**Hand-over after the visit: bedside cabinet**

The customer sells furnished bedrooms at the premium end and needs a two-drawer nightstand, a shallow drawer over a deeper one. They expect 3,000 a year. Looks and feel come before cost, but it is still series furniture.

**Appearance.** High-gloss white outside, black inside, with a bright reflective border round the front and a bright base. Gaps round the drawers no more than 3 mm. The white must survive wet glasses, perfume and nail-varnish remover. A broken surface must not leave long loose shards.

**Size.** At most 560 mm wide. It may reach 510 mm into the room from the wall, handles included, drawers shut. Skirting boards are up to 30 mm thick. The top stands 550 to 720 mm above the floor and measures at least 440 x 350 mm. Cleaners need 90 mm clear underneath. Two people carry it upstairs, so 32 kg at most, empty.

**Use.** A lamp and books put 25 kg on the top, spread out; it may sag 1.5 mm. The upper drawer holds 5 kg and is at least 80 mm deep inside; the lower holds 8 kg and is at least 120 mm deep. Both open at least 250 mm, stay shut by themselves, and lift out without tools. Allow 40,000 openings and a 150 N tug on a handle.

**Safety.** Before it is fixed to anything, it must not tip by itself with both loaded drawers fully open. Once installed, it must stay up when a 27 kg child hangs on an open drawer.

**Place.** Heated bedrooms, with humidity that changes through the year. Floors are out by up to 4 mm between feet.

Materials, construction and suppliers are open.

The designer's answer:

Two demands pull against each other: a hard, glossy, solvent-proof skin, and a light cabinet that still balances two open drawers. I settle the envelope first, then the balance.

I take 500 mm width, 400 mm depth and 640 mm height. The cabinet stands 40 mm off the wall, which clears a 30 mm skirting board. With pulls 15.5 mm proud, it reaches 455.5 mm into the room.

**Skin and boards**

Lacquer on board is cheapest, but it scratches and nail-varnish remover can mark it. Acrylic sheet is lighter, but acetone attacks it. Glass painted on its back resists both. The top, sides and fronts come to 0.80 m², so 3 mm glass weighs 0.80 x 3 x 2.5 = 6 kg. At 6 mm it would bring the 30 kg cabinet to 36 kg, over the limit. I buy 3 mm panes, cut, ground and drilled before toughening, then painted.

Glass this thin needs a flat backing. MDF gives one, and its edges take dowels, nails and bonded trim better than chipboard. Neutral silicone over the whole back is meant to let the board move with humidity without straining the glass. The sides, top and drawer rail are 15 mm. For the top, taken as simply supported over 464 mm with a modulus of 3,000 MPa, 250 N spread gives 5 x 250 x 464³ / (384 x 3,000 x 112,500) = 0.96 mm.

The bright border is 3 mm mirror strip, bonded into a 3 mm recess in the boards' front edges. At the corners, L-shaped plates of 1 mm polished stainless cover the ends of the recesses. Three domed nails hold each plate. The panes stop 1 mm behind the plates, so glass never bears on metal there.

**Keeping it upright**

The front feet stand 13 mm behind the front face. Without drawers or added weight, the cabinet weighs about 19.3 kg, with its centre some 205 mm behind those feet: 39 N m holding it down. The two empty drawers, out 300 mm, take away about 17 N m. Their contents take 13 kg x 9.81 x 0.118 m = 15 N m. About 7 N m remains.

Contents that all lie in the drawers' front halves sit 84 mm further forward and take another 13 x 9.81 x 0.084 = 11 N m, so the cabinet would fall. I therefore buy a 2 kg steel bar, 30 x 20 x 425 mm, drilled and painted black, and screw it to the back of the cabinet bottom. There it adds 2 x 9.81 x 0.35 = 7 N m. That leaves 14 N m with the contents spread evenly, and 3 N m with them in front.

The smaller margin decides three things. First, the back. A 5 mm panel would close the cabinet well enough, but it gives 7.8 N m less than 18 mm board, which uses up the whole margin. I choose 18 mm, about 2.9 kg in the most useful place. Second, the slides. With 350 mm travel, 21.9 kg of drawers and contents would move out another 50 mm and cost 10.7 N m, so the cabinet would fall. A 250 mm slide only just meets the opening asked for. I take 300 mm. Third, the drawer boxes are 360 mm long, so part of each stays inside when open.

No reasonable cabinet weight holds a child. A 27 kg child on a front 313 mm ahead of the feet makes 83 N m. Less the 3 N m, that leaves 80 N m for a wall strap at 590 mm height, or about 136 N. I buy a nylon kit with a strap rated at 540 N. Its bracket screws go 15 mm into the thick back.

**Drawers**

Wooden runners would be cheaper, but they bind when the humidity changes and they let a loaded drawer droop. I buy three-rail ball slides, 35 x 300 mm, rated at 25 kg a pair, with a hold-in detent and release levers. For a drawer wider than its slides are long I allow a quarter less, about 19 kg. The loaded lower drawer weighs 13.4 kg.

The slides want 12.7 to 13.2 mm a side. The boxes leave 13.0 mm, or about 12.9 mm after paint, so the carcass has to be glued square and true.

The boxes are 12 mm MDF with a 6 mm floor captive in a groove. Inside they are 92 and 140 mm deep. Each side carries slide pilots for both hands, so one part serves left and right. The 12 mm front core is screwed on through 6 mm holes, which leaves about 1 mm each way to even out the 2 mm gaps.

**A pull that leaves the glass alone**

An ordinary knob clamps the pane between its base and its screw, and 3 mm glass is a poor thing to tighten against. Instead, a zinc post has a 7 mm square shank that passes through an 11 mm hole in the glass, is keyed in the front core and ends on a steel washer against the inner front. An M4 screw from inside draws it tight. At 0.8 N m the preload is about 0.8 / (0.2 x 0.004) = 1,000 N, and it clamps only the inner front. A foam washer fills the 1.5 mm between post and glass.

The ring is 5 mm stainless wire, 39 mm outside. At 150 N the edges of the post's cross hole hold each half with about 82 N, on a line through the ring's centre, so bending gives 82 x 17 / 12.3 = 113 MPa, which the wire bears, as 304 yields at 190 MPa or more. It hangs 7 mm clear of the glass.

**Base**

Four separate legs screwed to the board would each prise at their own screws whenever the cabinet is dragged. A welded frame of 18 x 18 x 1.2 mm stainless tube ties them together. Its underside is 105.8 mm above the floor. Four M6 bolts go up through the frame and 12 mm nylon spacers into threaded inserts. The bottom is 18 mm thick so that 4 mm of board remains above the 14 mm insert bores. Screw-in feet rest in ribbed plugs and adjust by 5 mm.

**Making and assembly**

At 3,000 a year I avoid costly tooling where stock will do. Panels are routed from sheet, edge-bored in a jig and painted black, with glue faces masked. Tubes are sawn, mitred, drilled, TIG welded and polished. The rings are bent from wire. Two pieces earn dies of their own: the corner plates, at 12,000 a year, are blanked and pierced, and the posts, at 6,000 a year, are die-cast.

The slides' outer and middle rails go on the loose sides first, and the drawer rails go on the boxes. The steel bar is screwed to the loose bottom. The top, bottom, rail and back are then doweled and glued between the sides, with screws through the sides holding the top and bottom joints. The inserts, spacers and finished base follow, then corner plates, panes and mirrors. For each drawer, the front core lies face down with the seat washer in its recess, and the finished box is stood on it and screwed fast. Only then are the glass and pull fitted. The drawers slide in last, and the buyer fits the strap.

**Check against the brief**

- Width: met, about 501 mm of 560 with adhesive. Reach from the wall: met, 455.5 mm of 510. Skirting: met, 40 mm free for 30.
- Height: met, 640 mm within 550 to 720. Top: met, 500 x 399 mm against 440 x 350. Clearance underneath: met, 105.8 mm against 90.
- Mass: 30 kg with the steel bar, which leaves 2 kg for the silicone, about 0.4 kg, for heavier slides, for a thicker top if it is needed, and for denser board. That is little, so a finished cabinet must be weighed with its final slides.
- Drawer gaps: met at nominal size, with 2 mm to the boards and the corner plates and 2.5 mm to the mirrors. A centred pane 0.5 mm undersized makes the latter 2.75 mm, so the mirror strips and the opening have 0.25 mm left, and their tolerances have to be set to that. The plates are 18 mm wide, flush with the boards' inner edges. At 17 mm they would leave 3 mm and nothing for tolerance, so a pane at its lower size limit would miss the target there.
- Colours and bright border: met on the faces that show. The back and the underside stay black, and the customer has yet to be asked whether that will do. Solvents and wet glasses: to be tested, especially at the pane edges.
- Shards: the panes are toughened. The narrow mirror strips are not and rely on their full bond; to be tested. The glass supplier must also confirm toughening on the bevelled fronts.
- Top sag: 0.96 mm on first loading, within 1.5 mm, but missed under a permanent load if the board works alone: MDF's creep factor of 2.25 for dry rooms takes it to 0.96 x 3.25 = 3.1 mm. Unless a sum that counts the glass and the glued back brings this under 1.5 mm, the top must be 22 mm thick, which brings it to about 1 mm and adds about 1 kg; its creep is then to be tested.
- Drawer depths: met, 92 and 140 mm against 80 and 120. Drawer loads: met by the slides' reduced rating, 19 kg against 13.4 kg. Opening: met, 300 mm against 250. Staying shut and tool-free removal: met by the detent and levers.
- 40,000 openings: to be tested in this cabinet.
- 150 N tug: met by calculation for the ring; the complete pull is to be tested.
- Free standing with loaded drawers open: met by calculation, with about 14 N m left when the contents are spread evenly and 3 N m when they all lie in the drawers' front halves. From an even load, contents centred some 110 mm further forward, or a 25 N pull on the upper ring, tip it, so the strap is compulsory. The 3 N m hangs on calculated weights, so the cabinet must be tried with its drawers loaded in front.
- Child on a drawer: missed, as long as the drawer itself may drop. The strap has a fourfold margin, but the wall plugs must hold the same 136 N, so the customer has to name the walls before the plugs are settled; the installed cabinet is to be tested. The slides are not rated for that load and may be damaged. A drawer must not drop with the child, so stronger slides and screws have to be chosen that hold 27 kg hung on the front of the loaded 13.4 kg drawer; a rating of 40.4 kg is for a spread load and does not show that. The slides' strength under a load at the front edge and the screws' hold in the 15 mm sides have to be worked out, and then the balance again with the new slides' weight. They will cost more and add some weight.
- Floor out by 4 mm: met, 5 mm of adjustment.
- Humidity through the year: not shown. How far the boards move, how far they bow with glass on one face, and whether 0.5 mm of silicone takes it up have to be worked out, then tried in a climate chamber.
- Cost: not costed. Toughened panes and hand assembly will weigh most.

Two compromises remain. The lower box hangs 111 mm above the cabinet bottom, so that space is lost. The base inserts sit only 13 mm from the board's edges, and the first samples must be checked for splits.

The model that follows still has the lighter slides and the 15 mm top, and both hold up its release until they are settled.

design.py (build123d, millimetres) builds the pieces and their assembly, and ends with product, the parts list, where each made piece names the folder of its shop programs. Its other words: bodies: what moves as one, the first standing still; joins: how the copies of a body hold; joints: a tree, each at 0 in the pose drawn; flexible: thin and springy; stops: copies that meet at the end of a range; order: each copy with the way it comes from, and how far; show: about six seconds of the product at work; carries: the load of its use; yearly: how many are made in a year; spec: the ratings, loads, sizes and flows of such a product.

FILE: design.py
"""Two-drawer nightstand: black MDF clad in white glass and mirror, on a welded stainless base."""

import math
from typing import NamedTuple

from build123d import *


# Cabinet: x across, y back from its front face, z up from the floor
WIDTH, DEPTH, HEIGHT = 500, 400, 640
BODY_Z = 137  # underside of the cabinet
GLASS, GLASS_ROOM, ARRIS = 3, 1, 0.4  # the panes stay clear of the corner plates and of each other
BOARD, BOTTOM_T = 15, 18  # the bottom is thicker, for its inserts
BACK_T, BACK_PLAY = 18, 0.2  # a back of full board, which balances the open drawers and takes the wall strap's screws
RAIL_Z, RAIL_D = 459, 64  # underside of the rail between the drawers
OPENING = WIDTH - 2 * (GLASS + BOARD)
SIDE_H = HEIGHT - GLASS - BODY_Z
TOP_Z = HEIGHT - GLASS - BOARD
BACK_H = TOP_Z - BODY_Z - BOTTOM_T
BACK_Z = TOP_Z - BACK_H / 2

# Front trim
PLATE_ARM, PLATE_W, PLATE_T, PLATE_R, PLATE_HOLE = 93, GLASS + BOARD, 1, 1.5, 2  # flush with the boards' inner edges
MIRROR_T, MIRROR_GAP, MIRROR_BEVEL = 3, 0.5, (3, 1)  # gap all round; bevel's width and depth
RECESS_R = 4.5  # run-out of the mirrors' recess, under the corner plates
TRIM_X = WIDTH / 2 - PLATE_ARM  # where the corner plates end
TRIM_Z = (BODY_Z + PLATE_ARM, RAIL_Z + BOARD / 2, HEIGHT - PLATE_ARM)  # plate, joint, plate
NAIL_IN, NAIL_OUT = PLATE_W / 2, PLATE_ARM - PLATE_W / 2
PLATE_NAILS = [(NAIL_IN, NAIL_IN), (NAIL_OUT, NAIL_IN), (NAIL_IN, NAIL_OUT)]
NAIL_HEAD, NAIL_DOME, NAIL_D, NAIL_L = 9.5, 3, 1.3, 15

# Joints
DOWEL_D, DOWEL_L, DOWEL_IN_SIDE, DOWEL_IN_BOX = 6, 30, 9, 8
FACE_BORE, EDGE_BORE = (DOWEL_D, DOWEL_IN_SIDE + 1), (DOWEL_D, DOWEL_L - DOWEL_IN_SIDE + 1)
BOX_FACE_BORE, BOX_EDGE_BORE = (DOWEL_D, DOWEL_IN_BOX + 0.5), (DOWEL_D, DOWEL_L - DOWEL_IN_BOX + 1)
DOWEL_Y, RAIL_DOWEL_Y, BACK_DOWEL_Y, SCREW_Y = (40, 200, 360), (19, 51), (-192, 0, 192), (120, 280)
SCREW_D, SCREW_L, SCREW_CLEAR, SCREW_SINK = 3.5, 35, 4, 7.4
PILOT_D = 2.5
EDGE_PILOT = (PILOT_D, 25)
WIDE_HOLE = 6  # leaves room to line up the drawer fronts

# Slides: three-rail ball-bearing type 35 x 300, of the standard thickness 12.7
SLIDE_L, SLIDE_DEEP, SLIDE_T, SLIDE_HOLE, BALL_D, BALL_Z = 300, 12.7, 1, 4.5, 3.2, 7.6
SLIDE_SPACE = SLIDE_DEEP + 0.3  # room for paint and board tolerance; the rails float 0.5, and are drawn spread to fill it
SET_BACK = 3  # the rails begin so far behind a shut front, so that their bumpers stop the drawer
OUTER_H, MIDDLE_H, INNER_H = 35, 28, 21
OUTER_HOLES, INNER_HOLES = (37, 165, 261), (35, 150, 265)  # back from the front end
MIDDLE_WEB, BUMPER = 3.4, 3  # underside of the middle rail's web; room behind the shut rails
WINDOW, NOSE_HOLE, NOSE_HOLES = (32, 11, 2), 3, [(-11, -8), (-11, 8)]  # in the middle rail's web
STAGE = SLIDE_L / 2  # travel of each rail in the next
TAB_X, TAB_Y, TAB_W = -5, 6, 3  # end stops inside the rails
LEVER_L, LEVER_T, LEVER_H, LEVER_BARB, LEVER_RAMP = 45, 1.5, 3.5, 2, 10  # release lever
SLIDE_SCREW_L, SLIDE_SCREW_SEAT = 12, 2.25  # seat: head's top over the wood
SIDE_PILOT, BOX_PILOT = (PILOT_D, 10.5), (PILOT_D, 9.8)  # for 3.5 x 12 screws: longer ones would pierce a drawer's side

# Drawers
GAP, FRONT_T, FRONT_BEVEL = 2, 12, (8, 1)
FRONT_W = OPENING - 2 * GAP
BOX_Y = GLASS + FRONT_T  # front of a shut box
SLIDE_Y = BOX_Y + SET_BACK
BOX_W, BOX_T = OPENING - 2 * SLIDE_SPACE, 12  # inner front and back
BOX_L = 360  # longer than the slides' travel, which keeps an open drawer's load nearer the feet
END_W = BOX_W - 2 * BOX_T
FLOOR_T, GROOVE_Y, GROOVE_W, GROOVE_DEEP, FLOOR_LAP = 6, 10, 6.4, 6, 5.5
FRONT_SCREW_X, FRONT_SCREW_L, FRONT_PILOT = 160, 22, (PILOT_D, 9.5)
ROW_LOW, ROW_HIGH = 34, 26  # a box's dowels and screws, from its lower and upper edge

# Ring pulls. The post's square shank passes through the glass, is keyed in the front, and is screwed at 0.8 N m
# against a steel washer on the inner front: the glass feels only the foam washer
PULL_RISE = 4  # above the middle of the front
POST_W, POST_L, POST_R, POST_DRAFT, PIVOT_Z, PIVOT_HOLE = 12, 14, 1, 1, 8, 6.5
POST_THREAD, POST_BORE = (4, 9.4), (3.3, 15)  # M4
SHANK_W, SHANK_R, SHANK_ROOT, GLASS_HOLE = 7, 1.5, 0.4, 11
PAD, POST_GAP = (9, 14, 2), 1.5  # the foam washer, and the gap between post and glass that it is squeezed into
RING_R, RING_WIRE, RING_SWEEP = 17, 5, 350  # the gap, inside the post, leaves room for springback
RING_DROP = math.sqrt((RING_R - RING_WIRE / 2) ** 2 - (POST_W / 2) ** 2) + PIVOT_HOLE / 2  # its centre, under the pivot
PULL_SCREW_L, PULL_RECESS, SEAT_RECESS = 20, (14, 3), (13, 1.5)
WASHER, LOCK_M4, LOCK_M6 = (4.3, 12, 1), (4.6, 7.6, 0.9), (6.8, 11.8, 1.6)  # bore, outside, thickness
WASHER_T = WASHER[2]
SHANK_L = POST_GAP + BOX_Y - WASHER_T

# Anti-tip kit: a bracket on the back, another on the wall, and a strap through both
STRAP_Z, WALL_GAP = 590, 40
BRACKET, BRIDGE, BRIDGE_SLOT, BRACKET_PITCH = (50, 20, 5), (18, 10, 12), (9, 3), 34
STRAP_W, STRAP_T, STRAP_R = 7.6, 1.6, 2
BRACKET_SCREW_L, BRACKET_PILOT, WALL_PLUG = 20, (PILOT_D, 15.5), (PILOT_D, 6, 30)
BRACKET_HOLES = [(s * BRACKET_PITCH / 2, 0) for s in (-1, 1)]
BACK_PILOTS = [(x, STRAP_Z - BACK_Z) for x, _ in BRACKET_HOLES]

# Steel bar of 2 kg on the cabinet's bottom, which balances open drawers that are loaded in front
BAR, BAR_Y, BAR_HOLES = (425, 30, 20), 365, [(-150, 0), (150, 0)]
BAR_PILOT = (PILOT_D, SCREW_L - BAR[2] + 0.5)

# Base
TUBE, TUBE_WALL, TUBE_R, FRAME_INSET = 18, 1.2, 1.5, 4
FRAME_W, FRAME_D = WIDTH - 2 * FRAME_INSET, DEPTH - 2 * FRAME_INSET
SPACER_D, SPACER_H, BOLT_X = 16, 12, 205
BOLT_L, BOLT_HOLE, ACCESS_HOLE = 25, 7, 13  # the M6 bolts' heads lie inside the tube and clamp its upper wall at 2 N m
INSERT_D, INSERT_L, INSERT_BORE = 12, 13, (9, 14)
FLANGE_D, FLANGE_T = 14, 1.2  # the insert's flange takes the bolt's preload, which so stays out of the MDF
FOOT_D, FOOT_H, FOOT_R, FOOT_THREAD, FOOT_STUD = 15, 7, 4, 6, 15  # M6 stud
PLUG_L, PLUG_FLANGE, PLUG_CORE, PLUG_RIBS, RIB_T, RIB_PITCH = 18, 1.5, 13, 4, 1, 4  # threaded plug in each leg's end
FRAME_Z = BODY_Z - FLANGE_T - SPACER_H - TUBE / 2  # axis of the frame's tubes
LEG_L = FRAME_Z - TUBE / 2 - FOOT_H - PLUG_FLANGE
FRAME_Y = (FRAME_INSET + TUBE / 2, DEPTH - FRAME_INSET - TUBE / 2)
LEG_X = (FRAME_W - TUBE) / 2


class Drawer(NamedTuple):
    name: str
    sill: float  # lower and upper edge of its opening
    head: float
    box_z: float
    box_h: float
    slide_z: float
    out: float  # how far the drawer stands open
    middle_out: float  # and its slides' middle rails

    @property
    def front_h(self):
        return self.head - self.sill - 2 * GAP

    @property
    def front_z(self):
        return (self.head + self.sill) / 2

    @property
    def pull_z(self):
        return self.front_z + PULL_RISE

    @property
    def rows(self):
        return ROW_LOW, self.box_h - ROW_HIGH

    @property
    def corner_dowels(self):
        return [(s * (BOX_L - BOX_T) / 2, y) for s in (-1, 1) for y in self.rows]

    def slide_screws(self, hand):
        return [(hand * (SET_BACK + x - BOX_L / 2), self.slide_z - self.box_z) for x in INNER_HOLES]

    @property
    def slide_pilots(self):
        """For both hands, so that one side serves left and right."""
        return self.slide_screws(1) + self.slide_screws(-1)

    @property
    def front_screws(self):
        return [(s * FRONT_SCREW_X, y) for s in (-1, 1) for y in self.rows]

    @property
    def front_pilots(self):
        return [(x, self.box_z + y - self.front_z) for x, y in self.front_screws]


UPPER = Drawer("upper", RAIL_Z + BOARD, TOP_Z, box_z=485, box_h=108, slide_z=530, out=130, middle_out=65)
LOWER = Drawer("lower", BODY_Z + BOTTOM_T, RAIL_Z, box_z=266, box_h=156, slide_z=331, out=215, middle_out=90)
DRAWERS = (UPPER, LOWER)

# Holes of the left side: back from its front edge, up from its lower edge
DECK_LINES = (BOTTOM_T / 2, SIDE_H - BOARD / 2)
SIDE_DOWELS = [(x, y) for y in DECK_LINES for x in DOWEL_Y] + [(x, RAIL_Z + BOARD / 2 - BODY_Z) for x in RAIL_DOWEL_Y]
SIDE_DOWELS += [(DEPTH - BACK_T / 2, BACK_Z - BODY_Z + y) for y in BACK_DOWEL_Y]
SIDE_SCREWS = [(x, y) for y in DECK_LINES for x in SCREW_Y]
SIDE_PILOTS = [(SLIDE_Y + x, d.slide_z - BODY_Z) for d in DRAWERS for x in OUTER_HOLES]
BOLTS = [(s * BOLT_X, y) for y in FRAME_Y for s in (-1, 1)]

ON_FLOOR = (Align.CENTER, Align.CENTER, Align.MIN)
HANGING = (Align.CENTER, Align.CENTER, Align.MAX)
FROM_EDGE = (Align.CENTER, Align.MIN)


def bore(points, outward, d, depth):
    """Blind holes in the face that looks outward."""
    with Locations(*[Plane(p, z_dir=outward) for p in points]):
        Hole(d / 2, depth)


def bore_ends(length, thickness, ys, d, depth):
    """Blind holes along the middle of both ends of a panel."""
    for s in (-1, 1):
        bore([(s * length / 2, y, thickness / 2) for y in ys], (s, 0, 0), d, depth)


def at(points, z):
    return [(x, y, z) for x, y in points]


def sink_screws(points):
    """Countersunk holes from a panel's outer face."""
    with Locations(*[Plane(p, z_dir=(0, 0, -1)) for p in at(points, 0)]):
        CounterSinkHole(SCREW_CLEAR / 2, SCREW_SINK / 2, counter_sink_angle=90)


# Cabinet panels: each lies flat, with the face that is routed on top


def make_left_side():
    with BuildPart() as side:
        with BuildSketch():
            Rectangle(DEPTH, SIDE_H, align=Align.MIN)
            with Locations((MIRROR_T - RECESS_R, (HEIGHT - BODY_Z) / 2)):
                SlotCenterToCenter(TRIM_Z[2] - TRIM_Z[0], 2 * RECESS_R, rotation=90, mode=Mode.SUBTRACT)
        extrude(amount=BOARD)
        bore(at(SIDE_DOWELS, BOARD), (0, 0, 1), *FACE_BORE)
        bore(at(SIDE_PILOTS, BOARD), (0, 0, 1), *SIDE_PILOT)
        sink_screws(SIDE_SCREWS)
    return side.part


def make_right_side():
    return mirror(make_left_side(), Plane.YZ)


def make_top(thickness=BOARD):
    with BuildPart() as deck:
        with BuildSketch():
            Rectangle(OPENING, DEPTH, align=FROM_EDGE)
            with Locations((0, MIRROR_T - RECESS_R)):
                SlotCenterToCenter(2 * TRIM_X, 2 * RECESS_R, mode=Mode.SUBTRACT)
        extrude(amount=thickness)
        bore_ends(OPENING, thickness, DOWEL_Y, *EDGE_BORE)
        bore_ends(OPENING, thickness, SCREW_Y, *EDGE_PILOT)
    return deck.part


def make_bottom():
    with BuildPart() as bottom:
        add(make_top(BOTTOM_T))
        bore(at(BOLTS, BOTTOM_T), (0, 0, 1), *INSERT_BORE)
        bore(at([(x, BAR_Y) for x, _ in BAR_HOLES], 0), (0, 0, -1), *BAR_PILOT)
    return bottom.part


def make_rail():
    with BuildPart() as rail:
        with BuildSketch():
            with Locations((0, MIRROR_T)):
                Rectangle(OPENING, RAIL_D, align=FROM_EDGE)
        extrude(amount=BOARD)
        bore_ends(OPENING, BOARD, RAIL_DOWEL_Y, *EDGE_BORE)
    return rail.part


def make_back():
    with BuildPart() as back:
        Box(OPENING, BACK_H - 2 * BACK_PLAY, BACK_T, align=ON_FLOOR)
        bore_ends(OPENING, BACK_T, BACK_DOWEL_Y, *EDGE_BORE)
        bore(at(BACK_PILOTS, BACK_T), (0, 0, 1), *BRACKET_PILOT)
    return back.part


# Drawer panels


def box_wall(length, height):
    with BuildPart() as wall:
        with BuildSketch():
            Rectangle(length, height, align=FROM_EDGE)
        extrude(amount=BOX_T)
        with BuildSketch(Plane.XY.offset(BOX_T)):
            with Locations((0, GROOVE_Y)):
                Rectangle(length, GROOVE_W, align=FROM_EDGE)
        extrude(amount=-GROOVE_DEEP, mode=Mode.SUBTRACT)
    return wall.part


def make_drawer_side(d):
    with BuildPart() as side:
        add(box_wall(BOX_L, d.box_h))
        bore(at(d.corner_dowels, BOX_T), (0, 0, 1), *BOX_FACE_BORE)
        bore(at(d.slide_pilots, 0), (0, 0, -1), *BOX_PILOT)
    return side.part


def make_drawer_back(d):
    with BuildPart() as back:
        add(box_wall(END_W, d.box_h))
        bore_ends(END_W, BOX_T, d.rows, *BOX_EDGE_BORE)
    return back.part


def make_inner_front(d):
    with BuildPart() as front:
        add(make_drawer_back(d))
        with Locations(*d.front_screws):
            Hole(WIDE_HOLE / 2)
        with Locations((0, d.pull_z - d.box_z, BOX_T)):
            CounterBoreHole(WIDE_HOLE / 2, PULL_RECESS[0] / 2, PULL_RECESS[1])
    return front.part


def make_drawer_front(d):
    with BuildPart() as front:
        Box(FRONT_W, d.front_h, FRONT_T, align=ON_FLOOR)
        bore(at(d.front_pilots, FRONT_T), (0, 0, 1), *FRONT_PILOT)
        bore([(0, PULL_RISE, FRONT_T)], (0, 0, 1), *SEAT_RECESS)
        with BuildSketch():
            with Locations((0, PULL_RISE)):
                RectangleRounded(SHANK_W, SHANK_W, SHANK_R)
        extrude(amount=FRONT_T, mode=Mode.SUBTRACT)
    return front.part


def make_drawer_bottom():
    with BuildPart() as bottom:
        Box(END_W + 2 * FLOOR_LAP, BOX_L - 2 * BOX_T + 2 * FLOOR_LAP, FLOOR_T, align=ON_FLOOR)
    return bottom.part


# Metalwork


def make_corner_plate():
    with BuildPart() as plate:
        with BuildSketch() as outline:
            Rectangle(PLATE_ARM, PLATE_W, align=Align.MIN)
            Rectangle(PLATE_W, PLATE_ARM, align=Align.MIN)
            fillet(outline.vertices(), PLATE_R)
        extrude(amount=PLATE_T)
        with Locations(*PLATE_NAILS):
            Hole(PLATE_HOLE / 2)
    return plate.part


def tube(plane, length):
    with BuildPart() as stock:
        with BuildSketch(plane):
            RectangleRounded(TUBE, TUBE, TUBE_R)
            RectangleRounded(TUBE - 2 * TUBE_WALL, TUBE - 2 * TUBE_WALL, TUBE_R - TUBE_WALL, mode=Mode.SUBTRACT)
        extrude(amount=length / 2, both=True)
    return stock.part


def make_short_tube(length=FRAME_D):
    """Mitred at both ends; the frame's inside is toward +y."""
    with BuildPart() as rail:
        add(tube(Plane.YZ, length + 2))
        for s in (-1, 1):
            split(bisect_by=Plane((s * (length - TUBE) / 2, 0, 0), z_dir=(-s, -1, 0)))
    return rail.part


def make_long_tube():
    with BuildPart() as rail:
        add(make_short_tube(FRAME_W))
        with Locations((-BOLT_X, 0), (BOLT_X, 0)):
            Hole(BOLT_HOLE / 2)
            Cylinder(ACCESS_HOLE / 2, TUBE, align=HANGING, mode=Mode.SUBTRACT)
    return rail.part


def make_leg():
    return tube(Plane.XY, LEG_L)


def post_casting():
    with BuildPart() as casting:
        with BuildSketch():
            Rectangle(POST_W, POST_W)
        extrude(amount=POST_L, taper=POST_DRAFT)
        fillet(casting.edges().filter_by(lambda e: e.center().Z > 1), POST_R)
        with BuildSketch():
            RectangleRounded(SHANK_W, SHANK_W, SHANK_R)
        extrude(amount=-SHANK_L, taper=POST_DRAFT)
        fillet(casting.faces().filter_by(Plane.XY).sort_by(Axis.Z)[1].inner_wires()[0].edges(), SHANK_ROOT)
    return casting.part


def make_post():
    with BuildPart() as post:
        add(post_casting())
        for size in (POST_BORE, POST_THREAD):
            bore([(0, 0, -SHANK_L)], (0, 0, -1), *size)
        with Locations(Plane((0, 0, PIVOT_Z), z_dir=(1, 0, 0))):
            Hole(PIVOT_HOLE / 2)
    return post.part


def make_ring(radius=RING_R):
    """A hoop of unplated stainless wire with its gap toward +y. It is bent wider, and closed into the post's cross hole."""
    sweep = RING_SWEEP * RING_R / radius
    with BuildPart() as ring:
        with BuildSketch(Plane.XZ.rotated((0, 0, -90 - sweep / 2))):
            with Locations((radius, 0)):
                Circle(RING_WIRE / 2)
        revolve(axis=Axis.Z, revolution_arc=sweep)
    return ring.part


# Bought: glass


def make_pane(length, width, thickness=GLASS, bevel=(ARRIS, ARRIS)):
    with BuildPart() as pane:
        Box(length, width, thickness, align=ON_FLOOR)
        face = pane.faces().sort_by(Axis.Z)[-1]
        chamfer(face.edges(), *bevel, reference=face)
    return pane.part


def make_mirror(span, width=BOARD):
    return make_pane(span - 2 * MIRROR_GAP, width - 2 * MIRROR_GAP, MIRROR_T, MIRROR_BEVEL)


def make_front_glass(d):
    with BuildPart() as glass:
        add(make_pane(FRONT_W, d.front_h, bevel=FRONT_BEVEL))
        with Locations((0, PULL_RISE)):
            Hole(GLASS_HOLE / 2)
    return glass.part


# Bought: slides. The cabinet rail's back lies on z = 0, and the drawer opens toward +x


def channel(height, web, lip, turn_in, back, front):
    low, deep = min(web, lip), abs(lip - web)
    with BuildPart() as rail:
        with BuildSketch(Plane.YZ.offset(back)):
            with Locations((0, low)):
                Rectangle(height, deep, align=FROM_EDGE)
            with Locations((0, low + math.copysign(SLIDE_T, lip - web))):
                Rectangle(height - 2 * SLIDE_T - 2 * turn_in, deep, align=FROM_EDGE, mode=Mode.SUBTRACT)
            with Locations((0, low + deep / 2)):
                Rectangle(height - 2 * SLIDE_T, deep - 2 * SLIDE_T, mode=Mode.SUBTRACT)
        extrude(amount=front - back)
        fillet(rail.edges().filter_by(Axis.X).group_by(Axis.Z)[0 if web < lip else -1], SLIDE_T)
    return rail.part


def ball_rows(x, other_h):
    """The two rows of balls between the middle rail and another."""
    return Locations(*[Location((x, s * (MIDDLE_H + other_h - 2 * SLIDE_T) / 4, BALL_Z), (0, 90, 0)) for s in (-1, 1)])


def tab(x, z, height):
    """An end stop that stands on a rail's web, with its rear face at x."""
    with Locations((x, TAB_Y, z)):
        Box(SLIDE_T, TAB_W, height, align=Align.MIN)


def make_cabinet_rail():
    with BuildPart() as rail:
        add(channel(OUTER_H, 0, SLIDE_DEEP - 1.8, 1.5, -SLIDE_L, 0))
        with ball_rows(-STAGE, OUTER_H):
            Cylinder(BALL_D / 2 + 0.05, SLIDE_L + 1, mode=Mode.SUBTRACT)
        with Locations((BUMPER / 2 - SLIDE_L, 0)):
            Box(BUMPER, OUTER_H / 3, SLIDE_DEEP - 0.3, align=ON_FLOOR)  # a rubber bumper whose detent holds the drawer shut, as a plain stop
        tab(TAB_X, SLIDE_T, 2)
        with Locations(*[(-x, 0) for x in OUTER_HOLES]):
            Hole(SLIDE_HOLE / 2)
    return rail.part

def make_middle_rail():
    with BuildPart() as rail:
        add(channel(MIDDLE_H, MIDDLE_WEB, SLIDE_DEEP - 1.4, 1.5, BUMPER - SLIDE_L, -SLIDE_T))
        with BuildSketch():
            with Locations(*[(-x, 0) for x in OUTER_HOLES]):
                RectangleRounded(*WINDOW)  # lets the cabinet's screws through
            with Locations(*NOSE_HOLES):
                Circle(NOSE_HOLE / 2)
        extrude(amount=SLIDE_SPACE, mode=Mode.SUBTRACT)
        for x, other_h in ((-0.74 * SLIDE_L, OUTER_H), (-0.26 * SLIDE_L, INNER_H)):
            with ball_rows(x, other_h):
                Cylinder(BALL_D / 2, 0.44 * SLIDE_L)  # caged balls as bars
        tab(TAB_X - STAGE - SLIDE_T, MIDDLE_WEB - 2, 2)  # meets the cabinet rail's tab
        tab(TAB_X, MIDDLE_WEB + SLIDE_T, 5)  # catches the lever
    return rail.part


def make_drawer_rail():
    with BuildPart() as rail:
        add(channel(INNER_H, SLIDE_SPACE, 5.2, 0, BUMPER - SLIDE_L, 0))
        with ball_rows(-STAGE, INNER_H):
            Cylinder(BALL_D / 2 + 0.05, SLIDE_L + 1, mode=Mode.SUBTRACT)
        with Locations((-SLIDE_T / 2, 0, MIDDLE_WEB)):
            Box(SLIDE_T, INNER_H / 2, SLIDE_SPACE - MIDDLE_WEB, align=ON_FLOOR)  # pushes the middle rail home
        with Locations(*[(-x, 0) for x in INNER_HOLES]):
            Hole(SLIDE_HOLE / 2)
    return rail.part


def make_lever():
    """Its ramp slips past the middle rail's tab on the way in; its barb stops the drawer on the way out."""
    barb = Plane((TAB_X - STAGE, TAB_Y - 0.3, BALL_Z - 1))
    with BuildPart() as lever:
        with BuildSketch(barb):
            Polygon((-LEVER_RAMP, -LEVER_T), (LEVER_L, -LEVER_T), (LEVER_L, 0), (0, 0), (0, LEVER_BARB), (-LEVER_RAMP, 0), align=None)
        extrude(amount=LEVER_H)
        with Locations(barb.origin + (LEVER_L, 0, 0)):
            Box(6, LEVER_T, SLIDE_SPACE - SLIDE_T - barb.origin.Z, align=(Align.MAX, Align.MAX, Align.MIN))  # riveted to the drawer rail
    return lever.part

# Bought: fasteners and feet


def turned(*outline):
    """A solid about z from its (radius, z) corners."""
    with BuildPart() as part:
        with BuildSketch(Plane.XZ):
            Polygon(*outline, align=None)
        revolve(axis=Axis.Z)
    return part.part


def make_wood_screw(length, d=SCREW_D):
    return turned((0, 0), (0, -length), (0.15, -length), (d / 2, 1.2 * d - length), (d / 2, -d / 2), (d, 0))


def make_pan_screw(d, length, head, high, point):
    return turned((0, high), (0, -length), (d / 2 - point / 2, -length), (d / 2, point - length), (d / 2, 0), (head / 2, 0), (head / 2, high / 2), (head / 3, high))


def make_washer(hole, outside, thickness):
    return turned((hole / 2, 0), (outside / 2, 0), (outside / 2, thickness), (hole / 2, thickness))


def make_dowel():
    with BuildPart() as dowel:
        Cylinder(DOWEL_D / 2, DOWEL_L)  # without its glue flutes
        chamfer(dowel.edges().filter_by(GeomType.CIRCLE), 1)
    return dowel.part


def make_nail():
    # Its head is a hollow shell, and it goes into a 0.9 pilot drilled through the plate at assembly; both left out
    with BuildPart() as nail:
        with BuildSketch(Plane.XZ):
            with BuildLine():
                Polyline((0, NAIL_DOME), (0, -NAIL_L), (NAIL_D / 2, 3 - NAIL_L), (NAIL_D / 2, 0), (NAIL_HEAD / 2, 0))
                TangentArc((0, NAIL_DOME), (NAIL_HEAD / 2, 0), tangent=(1, 0))
            make_face()
        revolve(axis=Axis.Z)
    return nail.part


def make_insert():
    with BuildPart() as insert:
        Cylinder(INSERT_D / 2, INSERT_L, align=HANGING)  # a coarse wood thread on a core of 8.5, drawn plain
        Cylinder(FLANGE_D / 2, FLANGE_T, align=HANGING)
        Hole(3)
        with BuildSketch():
            RegularPolygon(3.1, 6, major_radius=False)
        extrude(amount=-4, mode=Mode.SUBTRACT)
    return insert.part


def make_bolt():
    with BuildPart() as bolt:
        add(turned((0, 6), (0, -BOLT_L), (2.4, -BOLT_L), (3, 0.6 - BOLT_L), (3, 0), (5, 0), (5, 5.4), (4.5, 6)))
        with BuildSketch(Plane.XY.offset(6)):
            RegularPolygon(2.5, 6, major_radius=False)
        extrude(amount=-3.3, mode=Mode.SUBTRACT)
    return bolt.part


def make_foot():
    with BuildPart() as foot:
        Cylinder(FOOT_D / 2, FOOT_H, align=HANGING)
        fillet(foot.edges().sort_by(Axis.Z)[0], FOOT_R)
        Cylinder(FOOT_THREAD / 2, FOOT_STUD, align=ON_FLOOR)
    return foot.part


def make_leg_plug():
    """Knocked into an 18 x 18 tube up to its flange. Its ribs are drawn pressed to the bore, and its steel nut in one with it"""
    with BuildPart() as plug:
        with BuildSketch():
            RectangleRounded(TUBE, TUBE, TUBE_R)
        extrude(amount=PLUG_FLANGE)
        Box(PLUG_CORE, PLUG_CORE, PLUG_L, align=ON_FLOOR)
        with BuildSketch(*[Plane.XY.offset(k * RIB_PITCH) for k in range(1, PLUG_RIBS + 1)]):
            RectangleRounded(TUBE - 2 * TUBE_WALL, TUBE - 2 * TUBE_WALL, TUBE_R - TUBE_WALL)
        extrude(amount=RIB_T)
        Hole(FOOT_THREAD / 2)
    return plug.part


# Bought: steel bar


def make_bar():
    with BuildPart() as bar:
        Box(*BAR, align=ON_FLOOR)
        with Locations(*at(BAR_HOLES, BAR[2])):
            CounterSinkHole(SCREW_CLEAR / 2, SCREW_SINK / 2, counter_sink_angle=90)
    return bar.part


# Bought: anti-tip kit


def make_bracket():
    with BuildPart() as bracket:
        Box(*BRACKET, align=ON_FLOOR)
        Box(*BRIDGE, align=ON_FLOOR)
        with Locations((0, 0, BRACKET[2])):
            Box(BRIDGE_SLOT[0], BRIDGE[1], BRIDGE_SLOT[1], align=ON_FLOOR, mode=Mode.SUBTRACT)
            with Locations(*BRACKET_HOLES):
                CounterSinkHole(SCREW_CLEAR / 2, SCREW_SINK / 2, counter_sink_angle=90)
    return bracket.part


def make_strap():
    """Pulled taut round both brackets' bridges. Without its ratchet head and tail"""
    length, height = WALL_GAP - 2 * (BRACKET[2] + BRIDGE_SLOT[1]), BRIDGE[1] + 2 * STRAP_R
    with BuildPart() as strap:
        with BuildSketch():
            RectangleRounded(length + 2 * STRAP_T, height + 2 * STRAP_T, STRAP_R + STRAP_T)
            RectangleRounded(length, height, STRAP_R, mode=Mode.SUBTRACT)
        extrude(amount=STRAP_W / 2, both=True)
    return strap.part


# Places
FLIP = Rot(180, 0, 0)
FACING = Rot(90, 0, 0)  # a flat piece stands up, and its top face looks to the front
HANDS = (1, -1)  # left, right
SIDES = [Plane((-s * (OPENING / 2 + BOARD), 0, BODY_Z), x_dir=(0, s, 0), z_dir=(s, 0, 0)).location for s in HANDS]
CORNERS = [Pos(x * WIDTH / 2, 0, z) * FACING * Rot(0, 0, a) for x, z, a in ((-1, BODY_Z, 0), (1, BODY_Z, 90), (1, HEIGHT, 180), (-1, HEIGHT, 270))]
LEGS = [Pos(s * LEG_X, y, FOOT_H) for y in FRAME_Y for s in (-1, 1)]
BRACKETS = [Pos(0, y, STRAP_Z) * Rot(0, 0, a) * FACING for y, a in ((DEPTH, 180), (DEPTH + WALL_GAP, 0))]  # on the back, on the wall


def on_sides(points, z):
    return [side * Pos(s * x, y, z) for s, side in zip(HANDS, SIDES) for x, y in points]


def on_front(x, z, angle=0):
    return Pos(x, MIRROR_T, z) * FACING * Rot(0, 0, angle)


def slides(d, out):
    return [Plane((-s * OPENING / 2, SLIDE_Y - out, d.slide_z), x_dir=(0, -1, 0), z_dir=(s, 0, 0)).location for s in HANDS]


def box(d):
    return Pos(0, BOX_Y + BOX_L / 2 - d.out, d.box_z)


def box_sides(d):
    return [box(d) * Rot(0, 0, 90 * s) * Pos(0, BOX_W / 2) * FACING for s in HANDS]


def box_end(d, angle):
    return box(d) * Rot(0, 0, angle) * Pos(0, BOX_L / 2) * FACING


def pull(d, z):
    """On the pull's axis, z in front of the glass."""
    return Pos(0, -d.out - z, d.pull_z) * FACING


if __name__ == "__main__":
    screw, slide_screw = make_wood_screw(SCREW_L), make_wood_screw(SLIDE_SCREW_L)
    front_screw = make_pan_screw(SCREW_D, FRONT_SCREW_L, head=6.6, high=2.9, point=2.8)
    pull_screw = make_pan_screw(POST_THREAD[0], PULL_SCREW_L, head=8, high=3.1, point=0.5)
    washer, spacer, pad = make_washer(*WASHER), make_washer(6.4, SPACER_D, SPACER_H), make_washer(*PAD)
    small_lock, large_lock = make_washer(*LOCK_M4), make_washer(*LOCK_M6)  # pressed flat, without their split
    dowel, nail, insert, bolt, foot = make_dowel(), make_nail(), make_insert(), make_bolt(), make_foot()
    cabinet_rail, middle_rail, drawer_rail = make_cabinet_rail(), make_middle_rail(), make_drawer_rail()
    plate, leg, leg_plug, post, ring = make_corner_plate(), make_leg(), make_leg_plug(), make_post(), make_ring()
    side_glass = make_pane(DEPTH - GLASS_ROOM, SIDE_H - GLASS_ROOM)
    glass_y, mirror_x = (DEPTH + GLASS_ROOM) / 2, (OPENING + BOARD) / 2
    recess_floor, upper_wall = PULL_RECESS[1] - BOX_Y - BOX_T, FRAME_Z + TUBE / 2 - TUBE_WALL
    assembly = Compound(children=[
        SIDES[0] * make_left_side(),  # Left side-1
        SIDES[1] * make_right_side(),  # Right side-1
        Pos(0, 0, TOP_Z) * make_top(),  # Top-1
        Pos(0, 0, BODY_Z + BOTTOM_T) * Rot(0, 180, 0) * make_bottom(),  # Bottom-1
        Pos(0, 0, RAIL_Z) * make_rail(),  # Rail-1
        Pos(0, DEPTH - BACK_T, BACK_Z) * Rot(0, 0, 180) * FACING * make_back(),  # Back-1
        Pos(0, BAR_Y, BODY_Z + BOTTOM_T) * make_bar(),  # Steel bar-1
        *[Pos(x, BAR_Y, BODY_Z + BOTTOM_T + BAR[2]) * screw for x, _ in BAR_HOLES],  # Bar screw
        *[p * dowel for p in on_sides(SIDE_DOWELS, BOARD - DOWEL_IN_SIDE + DOWEL_L / 2)],  # Dowel
        *[p * FLIP * screw for p in on_sides(SIDE_SCREWS, 0)],  # Cabinet screw
        Pos(0, glass_y, HEIGHT - GLASS) * make_pane(WIDTH, DEPTH - GLASS_ROOM),  # Top glass-1
        *[p * FLIP * side_glass for p in on_sides([(glass_y, (SIDE_H - GLASS_ROOM) / 2)], 0)],  # Side glass
        *[on_front(s * TRIM_X / 2, TOP_Z + BOARD / 2) * make_mirror(TRIM_X) for s in (-1, 1)],  # Top mirror
        *[on_front(s * TRIM_X / 2, BODY_Z + BOTTOM_T / 2) * make_mirror(TRIM_X, BOTTOM_T) for s in (-1, 1)],  # Bottom mirror
        *[on_front(s * mirror_x, sum(TRIM_Z[:2]) / 2, 90) * make_mirror(TRIM_Z[1] - TRIM_Z[0]) for s in (-1, 1)],  # Long mirror
        *[on_front(s * mirror_x, sum(TRIM_Z[1:]) / 2, 90) * make_mirror(TRIM_Z[2] - TRIM_Z[1]) for s in (-1, 1)],  # Short mirror
        on_front(0, TRIM_Z[1]) * make_mirror(OPENING),  # Rail mirror-1
        *[p * plate for p in CORNERS],  # Corner plate
        *[p * Pos(x, y, PLATE_T) * nail for p in CORNERS for x, y in PLATE_NAILS],  # Dome nail
        *[Pos(0, y, FRAME_Z) * Rot(0, 0, a) * make_long_tube() for y, a in zip(FRAME_Y, (0, 180))],  # Long tube
        *[Pos(s * LEG_X, DEPTH / 2, FRAME_Z) * Rot(0, 0, 90 * s) * make_short_tube() for s in (-1, 1)],  # Short tube
        *[p * Pos(0, 0, PLUG_FLANGE + LEG_L / 2) * leg for p in LEGS],  # Leg
        *[p * leg_plug for p in LEGS],  # Leg plug
        *[p * foot for p in LEGS],  # Foot
        *[Pos(x, y, BODY_Z - FLANGE_T) * FLIP * insert for x, y in BOLTS],  # Insert
        *[Pos(x, y, FRAME_Z + TUBE / 2) * spacer for x, y in BOLTS],  # Spacer
        *[Pos(x, y, upper_wall) * FLIP * large_lock for x, y in BOLTS],  # Base lock washer
        *[Pos(x, y, upper_wall - LOCK_M6[2]) * FLIP * bolt for x, y in BOLTS],  # Base bolt
        *[p * cabinet_rail for d in DRAWERS for p in slides(d, 0)],  # Slide cabinet rail
        *[p * middle_rail for d in DRAWERS for p in slides(d, d.middle_out)],  # Slide middle rail
        *[p * drawer_rail for d in DRAWERS for p in slides(d, d.out)],  # Slide drawer rail
        *[p * make_lever() for d in DRAWERS for p in slides(d, d.out)],  # Slide lever
        *[p * slide_screw for p in on_sides(SIDE_PILOTS, BOARD + SLIDE_SCREW_SEAT)],  # Cabinet rail screw
        *[p * Pos(x, y, -SLIDE_SCREW_SEAT) * FLIP * slide_screw for d in DRAWERS for s, p in zip(HANDS, box_sides(d)) for x, y in d.slide_screws(s)],  # Drawer rail screw
        *[p * make_drawer_side(UPPER) for p in box_sides(UPPER)],  # Upper drawer side
        *[p * make_drawer_side(LOWER) for p in box_sides(LOWER)],  # Lower drawer side
        box_end(UPPER, 0) * make_drawer_back(UPPER),  # Upper drawer back-1
        box_end(LOWER, 0) * make_drawer_back(LOWER),  # Lower drawer back-1
        box_end(UPPER, 180) * make_inner_front(UPPER),  # Upper inner front-1
        box_end(LOWER, 180) * make_inner_front(LOWER),  # Lower inner front-1
        *[box(d) * Pos(0, 0, GROOVE_Y) * make_drawer_bottom() for d in DRAWERS],  # Drawer bottom
        *[p * Pos(x, y, BOX_T - DOWEL_IN_BOX + DOWEL_L / 2) * dowel for d in DRAWERS for p in box_sides(d) for x, y in d.corner_dowels],  # Box dowel
        box_end(UPPER, 180) * Pos(0, UPPER.front_z - UPPER.box_z, -FRONT_T) * make_drawer_front(UPPER),  # Upper drawer front-1
        box_end(LOWER, 180) * Pos(0, LOWER.front_z - LOWER.box_z, -FRONT_T) * make_drawer_front(LOWER),  # Lower drawer front-1
        pull(UPPER, -GLASS) * Pos(0, -PULL_RISE) * make_front_glass(UPPER),  # Upper front glass-1
        pull(LOWER, -GLASS) * Pos(0, -PULL_RISE) * make_front_glass(LOWER),  # Lower front glass-1
        *[box_end(d, 180) * Pos(x, y, BOX_T) * washer for d in DRAWERS for x, y in d.front_screws],  # Front washer
        *[box_end(d, 180) * Pos(x, y, BOX_T + WASHER_T) * front_screw for d in DRAWERS for x, y in d.front_screws],  # Front screw
        *[pull(d, recess_floor) * FLIP * washer for d in DRAWERS],  # Pull washer
        *[pull(d, recess_floor - WASHER_T) * FLIP * small_lock for d in DRAWERS],  # Pull lock washer
        *[pull(d, recess_floor - WASHER_T - LOCK_M4[2]) * FLIP * pull_screw for d in DRAWERS],  # Pull screw
        *[pull(d, -BOX_Y) * washer for d in DRAWERS],  # Seat washer
        *[pull(d, 0) * pad for d in DRAWERS],  # Soft washer
        *[pull(d, POST_GAP) * post for d in DRAWERS],  # Post
        *[pull(d, POST_GAP + PIVOT_Z) * Pos(0, -RING_DROP) * ring for d in DRAWERS],  # Ring
        *[p * make_bracket() for p in BRACKETS],  # Strap bracket
        *[BRACKETS[0] * Pos(x, y, BRACKET[2]) * make_wood_screw(BRACKET_SCREW_L) for x, y in BRACKET_HOLES],  # Bracket screw
        *[BRACKETS[1] * Pos(x, y, BRACKET[2]) * screw for x, y in BRACKET_HOLES],  # Wall screw
        *[BRACKETS[1] * Pos(x, y) * FLIP * make_washer(*WALL_PLUG) for x, y in BRACKET_HOLES],  # Wall plug
        Pos(0, DEPTH + WALL_GAP / 2, STRAP_Z) * Rot(0, 0, 90) * FACING * make_strap(),  # Strap-1
    ])


def copies(name, count, batch=1):
    """The names of one batch of a piece's copies: batch 1 is the upper drawer's, or the left side's."""
    return [f"{name}-{(batch - 1) * count + k + 1}" for k in range(count)]


def made(name, material, finish, **more):
    return {name: {"folder": name.lower().replace(" ", "_"), "material": material, "finish": finish, **more}}


def glass(name, sold_as, finish="#f8faf6 paint"):
    return {name: {"bought": sold_as, "material": "glass", "finish": finish}}


def thread(male, d, pitch, start, end):
    return [{"male": male, "d": d, "pitch": pitch, "from": [0, 0, start], "to": [0, 0, end]}]


def put(names, way, travel):
    return {"put": names, "from": way, "travel": travel}


def placed(steps):
    """The copies that these steps and their groups put."""
    return [name for step in steps for name in step.get("put") or placed(step["steps"]) if name[0] != "@"]


def fit_slides(side, way):
    """A side's slides, less their drawer rails, are screwed on while shut, through the middle rail's windows."""
    steps = []
    for n, d in enumerate(DRAWERS):
        middle = f"Slide middle rail-{2 * n + side}"
        steps += [put([f"Slide cabinet rail-{2 * n + side}", middle], way, 20)]
        steps += [put(copies("Cabinet rail screw", 3, 2 * side + n - 1), way, 25) | {"aside": {middle: [0, d.middle_out, 0]}}]
    return steps


LEFT, RIGHT, AHEAD, BEHIND, BELOW, ABOVE = [-1, 0, 0], [1, 0, 0], [0, -1, 0], [0, 1, 0], [0, 0, -1], [0, 0, 1]
PANELS = ["Left side", "Right side", "Top", "Bottom", "Rail", "Back", "Drawer bottom"]
PANELS += [f"{d.name.title()} {panel}" for d in DRAWERS for panel in ("drawer side", "drawer back", "inner front", "drawer front")]
SLIDE = {"bought": "three-rail ball slide 35 x 300 with release lever and hold-in detent, black, 25 kg a pair", "material": "zinc steel", "finish": "blackened steel"}
LARGE_WASHER = {"bought": "large or penny washer ISO7093 M4, 12 x 1, zinc steel", "material": "zinc steel", "finish": "zinc steel"}
DOWEL = {"bought": "fluted beech dowel 6 x 30", "material": "beech", "finish": "beech"}
PANE = f"toughened glass {GLASS} mm, EN 12150, painted white behind"
SIDE_NAMES = ("Left side-1", "Right side-1")
DOWELLED = 3 * ["Bottom-1"] + 3 * ["Top-1"] + 2 * ["Rail-1"] + 3 * ["Back-1"]
MIRRORS = {"Top mirror": 2 * ["Top-1"], "Bottom mirror": 2 * ["Bottom-1"], "Long mirror": SIDE_NAMES, "Short mirror": SIDE_NAMES, "Rail mirror": ["Rail-1"]}
RING_SWING = math.degrees(math.asin((POST_GAP + PIVOT_Z - RING_WIRE / 2) / (RING_R + RING_DROP)))  # to the glass

# Wood is joined with PVA. The base is TIG welded and polished before its plugs go in.
# Each pane is weighted flat while its silicone cures, which takes out the bow of toughening.
# Glass and the nailed corner plates lie on a bed of neutral silicone, about 0.5 thick, which is drawn with no thickness
joins = [[side, panel, "glue"] for side in SIDE_NAMES for panel in ("Top-1", "Bottom-1", "Rail-1", "Back-1")]
joins += [["Back-1", "Top-1", "glue"], ["Back-1", "Bottom-1", "glue"], ["Top glass-1", "Top-1", "glue"]]
joins += [[f"{name}-{k}", board, "glue"] for name, boards in MIRRORS.items() for k, board in enumerate(boards, 1)]
for k, (side, deck) in enumerate(((0, "Bottom-1"), (1, "Bottom-1"), (1, "Top-1"), (0, "Top-1")), 1):
    joins += [[f"Corner plate-{k}", board, "glue"] for board in (SIDE_NAMES[side], deck)]
for n, side in enumerate(SIDE_NAMES, 1):
    joins += [[pin, board, "glue"] for pin, deck in zip(copies("Dowel", len(DOWELLED), n), DOWELLED) for board in (side, deck)]
    joins += [[f"Side glass-{n}", side, "glue"]]
for k, (long, short) in enumerate([(a, b) for a in copies("Long tube", 2) for b in copies("Short tube", 2)], 1):
    joins += [[long, short, "weld"], [f"Leg-{k}", long, "weld"], [f"Leg-{k}", short, "weld"]]
    joins += [[f"Leg plug-{k}", f"Leg-{k}", "press"]]
joins += [["Strap-1", bracket, "tie"] for bracket in copies("Strap bracket", 2)]

order = [
    {"put": ["Left side-1"]},
    *fit_slides(1, RIGHT),
    put(copies("Dowel", len(DOWELLED)), RIGHT, 15),
    {"group": "weighted bottom", "steps": [
        {"put": ["Bottom-1"]},
        put(["Steel bar-1"], ABOVE, 20),
        put(copies("Bar screw", 2), ABOVE, 40),
    ]},
    put(["@weighted bottom"], RIGHT, 30),
    put(["Top-1", "Rail-1"], RIGHT, 30),
    put(["Back-1"], RIGHT, OPENING),
    put(copies("Dowel", len(DOWELLED), 2), RIGHT, 30),
    {"group": "right side", "steps": [{"put": ["Right side-1"]}, *fit_slides(2, LEFT)]},
    put(["@right side"], RIGHT, 30),
    put(copies("Cabinet screw", 4), LEFT, 40),
    put(copies("Cabinet screw", 4, 2), RIGHT, 40),
    put(copies("Insert", 4), BELOW, 20),
    put(copies("Spacer", 4), BELOW, 20),
    {"group": "base", "steps": [
        {"put": copies("Long tube", 2)},
        put(["Short tube-1"], LEFT, 30),
        put(["Short tube-2"], RIGHT, 30),
        put(copies("Leg", 4), BELOW, 30),
        put(copies("Leg plug", 4), BELOW, 20),
        put(copies("Foot", 4), BELOW, 20),
    ]},
    put(["@base"], BELOW, 30),
    put(copies("Base lock washer", 4), BELOW, 25),
    put(copies("Base bolt", 4), BELOW, 45),
    put(copies("Corner plate", 4), AHEAD, 20),
    put(copies("Dome nail", 12), AHEAD, 20),
    put(["Side glass-1"], LEFT, 20),
    put(["Side glass-2"], RIGHT, 20),
    put(["Top glass-1"], ABOVE, 20),
    *[put(copies(name, len(boards)), AHEAD, 20) for name, boards in MIRRORS.items()],
]

bodies, joints, stops = {"cabinet": []}, [], []

for n, d in enumerate(DRAWERS, 1):
    title = d.name.title()
    left, right = copies(f"{title} drawer side", 2)
    back, inner, front, pane = (f"{title} {panel}-1" for panel in ("drawer back", "inner front", "drawer front", "front glass"))
    joins += [[side, end, "glue"] for side in (left, right) for end in (back, inner)]
    joins += [[f"Drawer bottom-{n}", wall, "glue"] for wall in (left, right, back, inner)] + [[pane, front, "glue"]]
    for k, side, ends in ((2 * n - 1, left, (inner, inner, back, back)), (2 * n, right, (back, back, inner, inner))):
        joins += [[pin, board, "glue"] for pin, end in zip(copies("Box dowel", 4, k), ends) for board in (side, end)]
    box_steps = [
        {"put": [f"Drawer bottom-{n}"]},
        put([back], BEHIND, 20),
        put([inner], AHEAD, 20),
        *[step for k, side, way in ((2 * n - 1, left, LEFT), (2 * n, right, RIGHT)) for step in (
            put(copies("Box dowel", 4, k), way, 30),
            put([side], way, 20),
            put([f"Slide drawer rail-{k}", f"Slide lever-{k}"], way, 20),
            put(copies("Drawer rail screw", 3, k), way, 25),
        )],
    ]
    # The front lies face down with the seat washer in its recess, until the box is stood on it and screwed fast
    steps = [
        {"put": [front]},
        put([f"Seat washer-{n}"], BEHIND, 10),
        {"group": f"{d.name} box", "steps": box_steps},
        put([f"@{d.name} box"], BEHIND, 20),
        put(copies("Front washer", 4, n) + [f"Pull washer-{n}"], BEHIND, 10),
        put(copies("Front screw", 4, n), BEHIND, 25),
        put([pane], AHEAD, 20),
        put([f"Soft washer-{n}"], AHEAD, 15),
        {"group": f"{d.name} pull", "steps": [{"put": [f"Post-{n}"]}, put([f"Ring-{n}"], AHEAD, 15)]},
        put([f"@{d.name} pull"], AHEAD, 25),
        put([f"Pull lock washer-{n}"], BEHIND, 10),
        put([f"Pull screw-{n}"], BEHIND, 30),
    ]
    order += [{"group": f"{d.name} drawer", "steps": steps}, put([f"@{d.name} drawer"], AHEAD, BOX_L)]
    bodies[f"{d.name} drawer"] = [name for name in placed(steps) if name != f"Ring-{n}"]
    bodies[f"{d.name} ring"] = [f"Ring-{n}"]
    for s, hand, rail in zip(HANDS, ("left", "right"), copies("Slide middle rail", 2, n)):
        bodies[f"{d.name} {hand} rail"] = [rail]
        joints += [{"name": f"{d.name} {hand} rail", "type": "slide", "on": "cabinet", "moves": f"{d.name} {hand} rail",
                    "at": [s * (SLIDE_SPACE - OPENING) / 2, SLIDE_Y, d.slide_z], "axis": AHEAD, "range": [-d.middle_out, STAGE - d.middle_out]}]
        stops += [{"joint": joints[-1]["name"], "at": end, "between": [rail, rail.replace("middle", "cabinet")]} for end in joints[-1]["range"]]
    joints[-1]["after"] = {f"{d.name} left rail": STAGE - d.middle_out}
    joints += [
        {"name": f"{d.name} drawer", "type": "slide", "on": f"{d.name} left rail", "moves": f"{d.name} drawer",
         "at": [(SLIDE_SPACE - OPENING) / 2, SLIDE_Y, d.slide_z], "axis": AHEAD, "range": [d.middle_out - d.out, STAGE + d.middle_out - d.out]},
        {"name": f"{d.name} ring", "type": "hinge", "on": f"{d.name} drawer", "moves": f"{d.name} ring", "at": [0, -d.out - POST_GAP - PIVOT_Z, d.pull_z],
         "axis": LEFT, "range": [-RING_SWING, 180 + RING_SWING], "holds_by": "hand"},
    ]
    for end, piece in zip(joints[-2]["range"], ("Slide drawer rail", "Slide lever")):
        stops += [{"joint": f"{d.name} drawer", "at": end, "between": [f"{piece}-{2 * n - 1}", f"Slide middle rail-{2 * n - 1}"]}]
    stops += [{"joint": f"{d.name} ring", "at": angle, "between": [f"Ring-{n}", pane]} for angle in (-RING_SWING, 180 + RING_SWING)]

# The buyer screws the second bracket to the wall
order += [
    put(["Strap bracket-1"], BEHIND, 10),
    put(copies("Bracket screw", 2), BEHIND, 25),
    {"group": "wall fixing", "steps": [{"put": ["Strap bracket-2"]}, put(copies("Wall plug", 2), BEHIND, 10), put(copies("Wall screw", 2), AHEAD, 40)]},
    put(["@wall fixing"], BEHIND, 20),
    {"put": ["Strap-1"], "in_place": "tied"},
]

# Each foot is screwed out by up to 5 to level the cabinet, or right out; its thread locks itself under the load
for k, place in enumerate(LEGS, 1):
    bodies[f"foot {k}"] = [f"Foot-{k}"]
    joints += [{"name": f"foot {k}", "type": "screw", "on": "cabinet", "moves": f"foot {k}", "at": list(place.position), "axis": BELOW,
                "pitch": 1, "range": [0, 360 * FOOT_STUD], "comes_out": True}]


def opened(d, out):
    """Joint values at which a drawer stands so far open."""
    middle = d.middle_out if out == d.out else out / 2
    return {f"{d.name} left rail": middle - d.middle_out, f"{d.name} right rail": middle - d.middle_out, f"{d.name} drawer": out - d.out - middle + d.middle_out}


product = {
    "name": "Two-drawer glass-clad nightstand",
    "yearly": 3000,
    "pieces": {
        **{name: entry for panel in PANELS for name, entry in made(panel, "MDF", "#1c1c1b paint").items()},
        **made("Corner plate", "stainless steel 304", "stainless steel"),
        **made("Long tube", "stainless steel 304", "stainless steel"),
        **made("Short tube", "stainless steel 304", "stainless steel"),
        **made("Leg", "stainless steel 304", "stainless steel"),
        **made("Post", "zinc", "chrome"),
        **made("Ring", "stainless steel 304", "stainless steel", set=True),
        # The panes' edges lie open to knocks: they are ground to +/- 0.5, bevelled and drilled, then toughened, and painted last
        **glass("Top glass", f"{PANE}, edges ground"),
        **glass("Side glass", f"{PANE}, edges ground"),
        **glass("Upper front glass", f"{PANE}, bevelled and drilled"),
        **glass("Lower front glass", f"{PANE}, bevelled and drilled"),
        **{name: entry for strip in MIRRORS for name, entry in glass(strip, "mirror glass 3 mm, bevelled strip", "chrome").items()},
        "Slide cabinet rail": {**SLIDE, "grams": 111},
        "Slide middle rail": {**SLIDE, "grams": 105},
        "Slide drawer rail": {**SLIDE, "grams": 84},
        "Slide lever": {**SLIDE, "material": "acetal (POM)", "finish": "black plastic", "flexible": True},
        "Dowel": DOWEL,
        "Box dowel": DOWEL,
        "Cabinet screw": {"bought": "WOOD 3.5x35"},
        "Steel bar": {"bought": "flat steel bar 30 x 20, cut to 425, with two countersunk holes, painted black", "material": "steel", "finish": "#1c1c1b paint", "grams": 2000},
        "Bar screw": {"bought": "WOOD 3.5x35"},
        "Cabinet rail screw": {"bought": "WOOD 3.5x12"},
        "Drawer rail screw": {"bought": "WOOD 3.5x12"},
        "Front screw": {"bought": "TAPPING 3.5x22"},
        "Pull screw": {"bought": "ISO7045 M4x20"},
        "Front washer": LARGE_WASHER,
        "Pull washer": LARGE_WASHER,
        "Seat washer": LARGE_WASHER,
        "Pull lock washer": {"bought": "split lock washer M4, DIN 127 B", "material": "zinc steel", "finish": "zinc steel"},
        "Base lock washer": {"bought": "split lock washer M6, DIN 127 B", "material": "zinc steel", "finish": "zinc steel"},
        "Soft washer": {"bought": "foam washer 9 x 14 x 2, white polyethylene", "material": "foam", "finish": "white foam"},
        "Dome nail": {"bought": "upholstery nail 9.5 x 15, domed, nickel plated", "material": "nickel-plated steel", "finish": "chrome", "grams": 0.5},
        "Insert": {"bought": "screw-in furniture insert M6 x 13, flanged, hexagon drive", "material": "zinc alloy", "finish": "zinc", "threads": thread(False, 6, 1, -INSERT_L, -4) + thread(True, INSERT_D, -3.5, -INSERT_L, -FLANGE_T)},
        "Spacer": {"bought": "round spacer M6 x 12, bore 6.4, outside 16, nylon", "material": "PA6", "finish": "black plastic"},
        "Base bolt": {"bought": "ISO4762 M6x25"},
        "Leg plug": {"bought": "ribbed tube plug for 18 x 18 x 1-1.5 with steel nut M6, grey nylon", "material": "PA6", "finish": "grey plastic", "grams": 6, "threads": thread(False, FOOT_THREAD, 1, 0, PLUG_L)},
        "Foot": {"bought": "levelling glide M6 x 15, nylon base 15 on a steel stud, 40 kg", "material": "steel and PA6", "finish": "black plastic", "grams": 6, "threads": thread(True, FOOT_THREAD, 1, 0, FOOT_STUD)},
        "Strap bracket": {"bought": "furniture anti-tip bracket 50 x 20, nylon", "material": "pa66", "finish": "white nylon"},
        "Strap": {"bought": "furniture anti-tip strap with ratchet head, 7.6 wide, 300 long, nylon, 540 N", "material": "pa66", "finish": "white nylon", "grams": 4.3, "flexible": True},
        "Bracket screw": {"bought": "WOOD 3.5x20"},
        "Wall screw": {"bought": "WOOD 3.5x35"},
        # Without its slits and barbs
        "Wall plug": {"bought": "wall plug 6 x 30, nylon", "material": "PA6", "finish": "grey plastic"},
    },
    "bodies": bodies,
    "joins": joins,
    "joints": joints,
    "stops": stops,
    "order": order,
    "show": [
        {"move": {**opened(UPPER, 0), **opened(LOWER, 0)}, "seconds": 1.2},
        {"move": {"upper ring": 80}, "seconds": 0.4},
        {"move": opened(UPPER, SLIDE_L), "seconds": 1.1},
        {"move": {**opened(UPPER, 0), "upper ring": 0}, "seconds": 1},
        {"move": {"lower ring": 80}, "seconds": 0.4},
        {"move": opened(LOWER, SLIDE_L), "seconds": 1.1},
        {"move": {**opened(UPPER, UPPER.out), **opened(LOWER, LOWER.out), "lower ring": 0}, "seconds": 1},
    ],
    "carries": [{"on": ["Top glass-1"], "newtons": 250}, {"on": ["Drawer bottom-1"], "newtons": 50}, {"on": ["Drawer bottom-2"], "newtons": 80}],
    "spec": {"size": [WIDTH, None, HEIGHT], "grams": 30000, "loads": [{"on": "Post-2", "newtons": 150, "way": AHEAD}]},
}
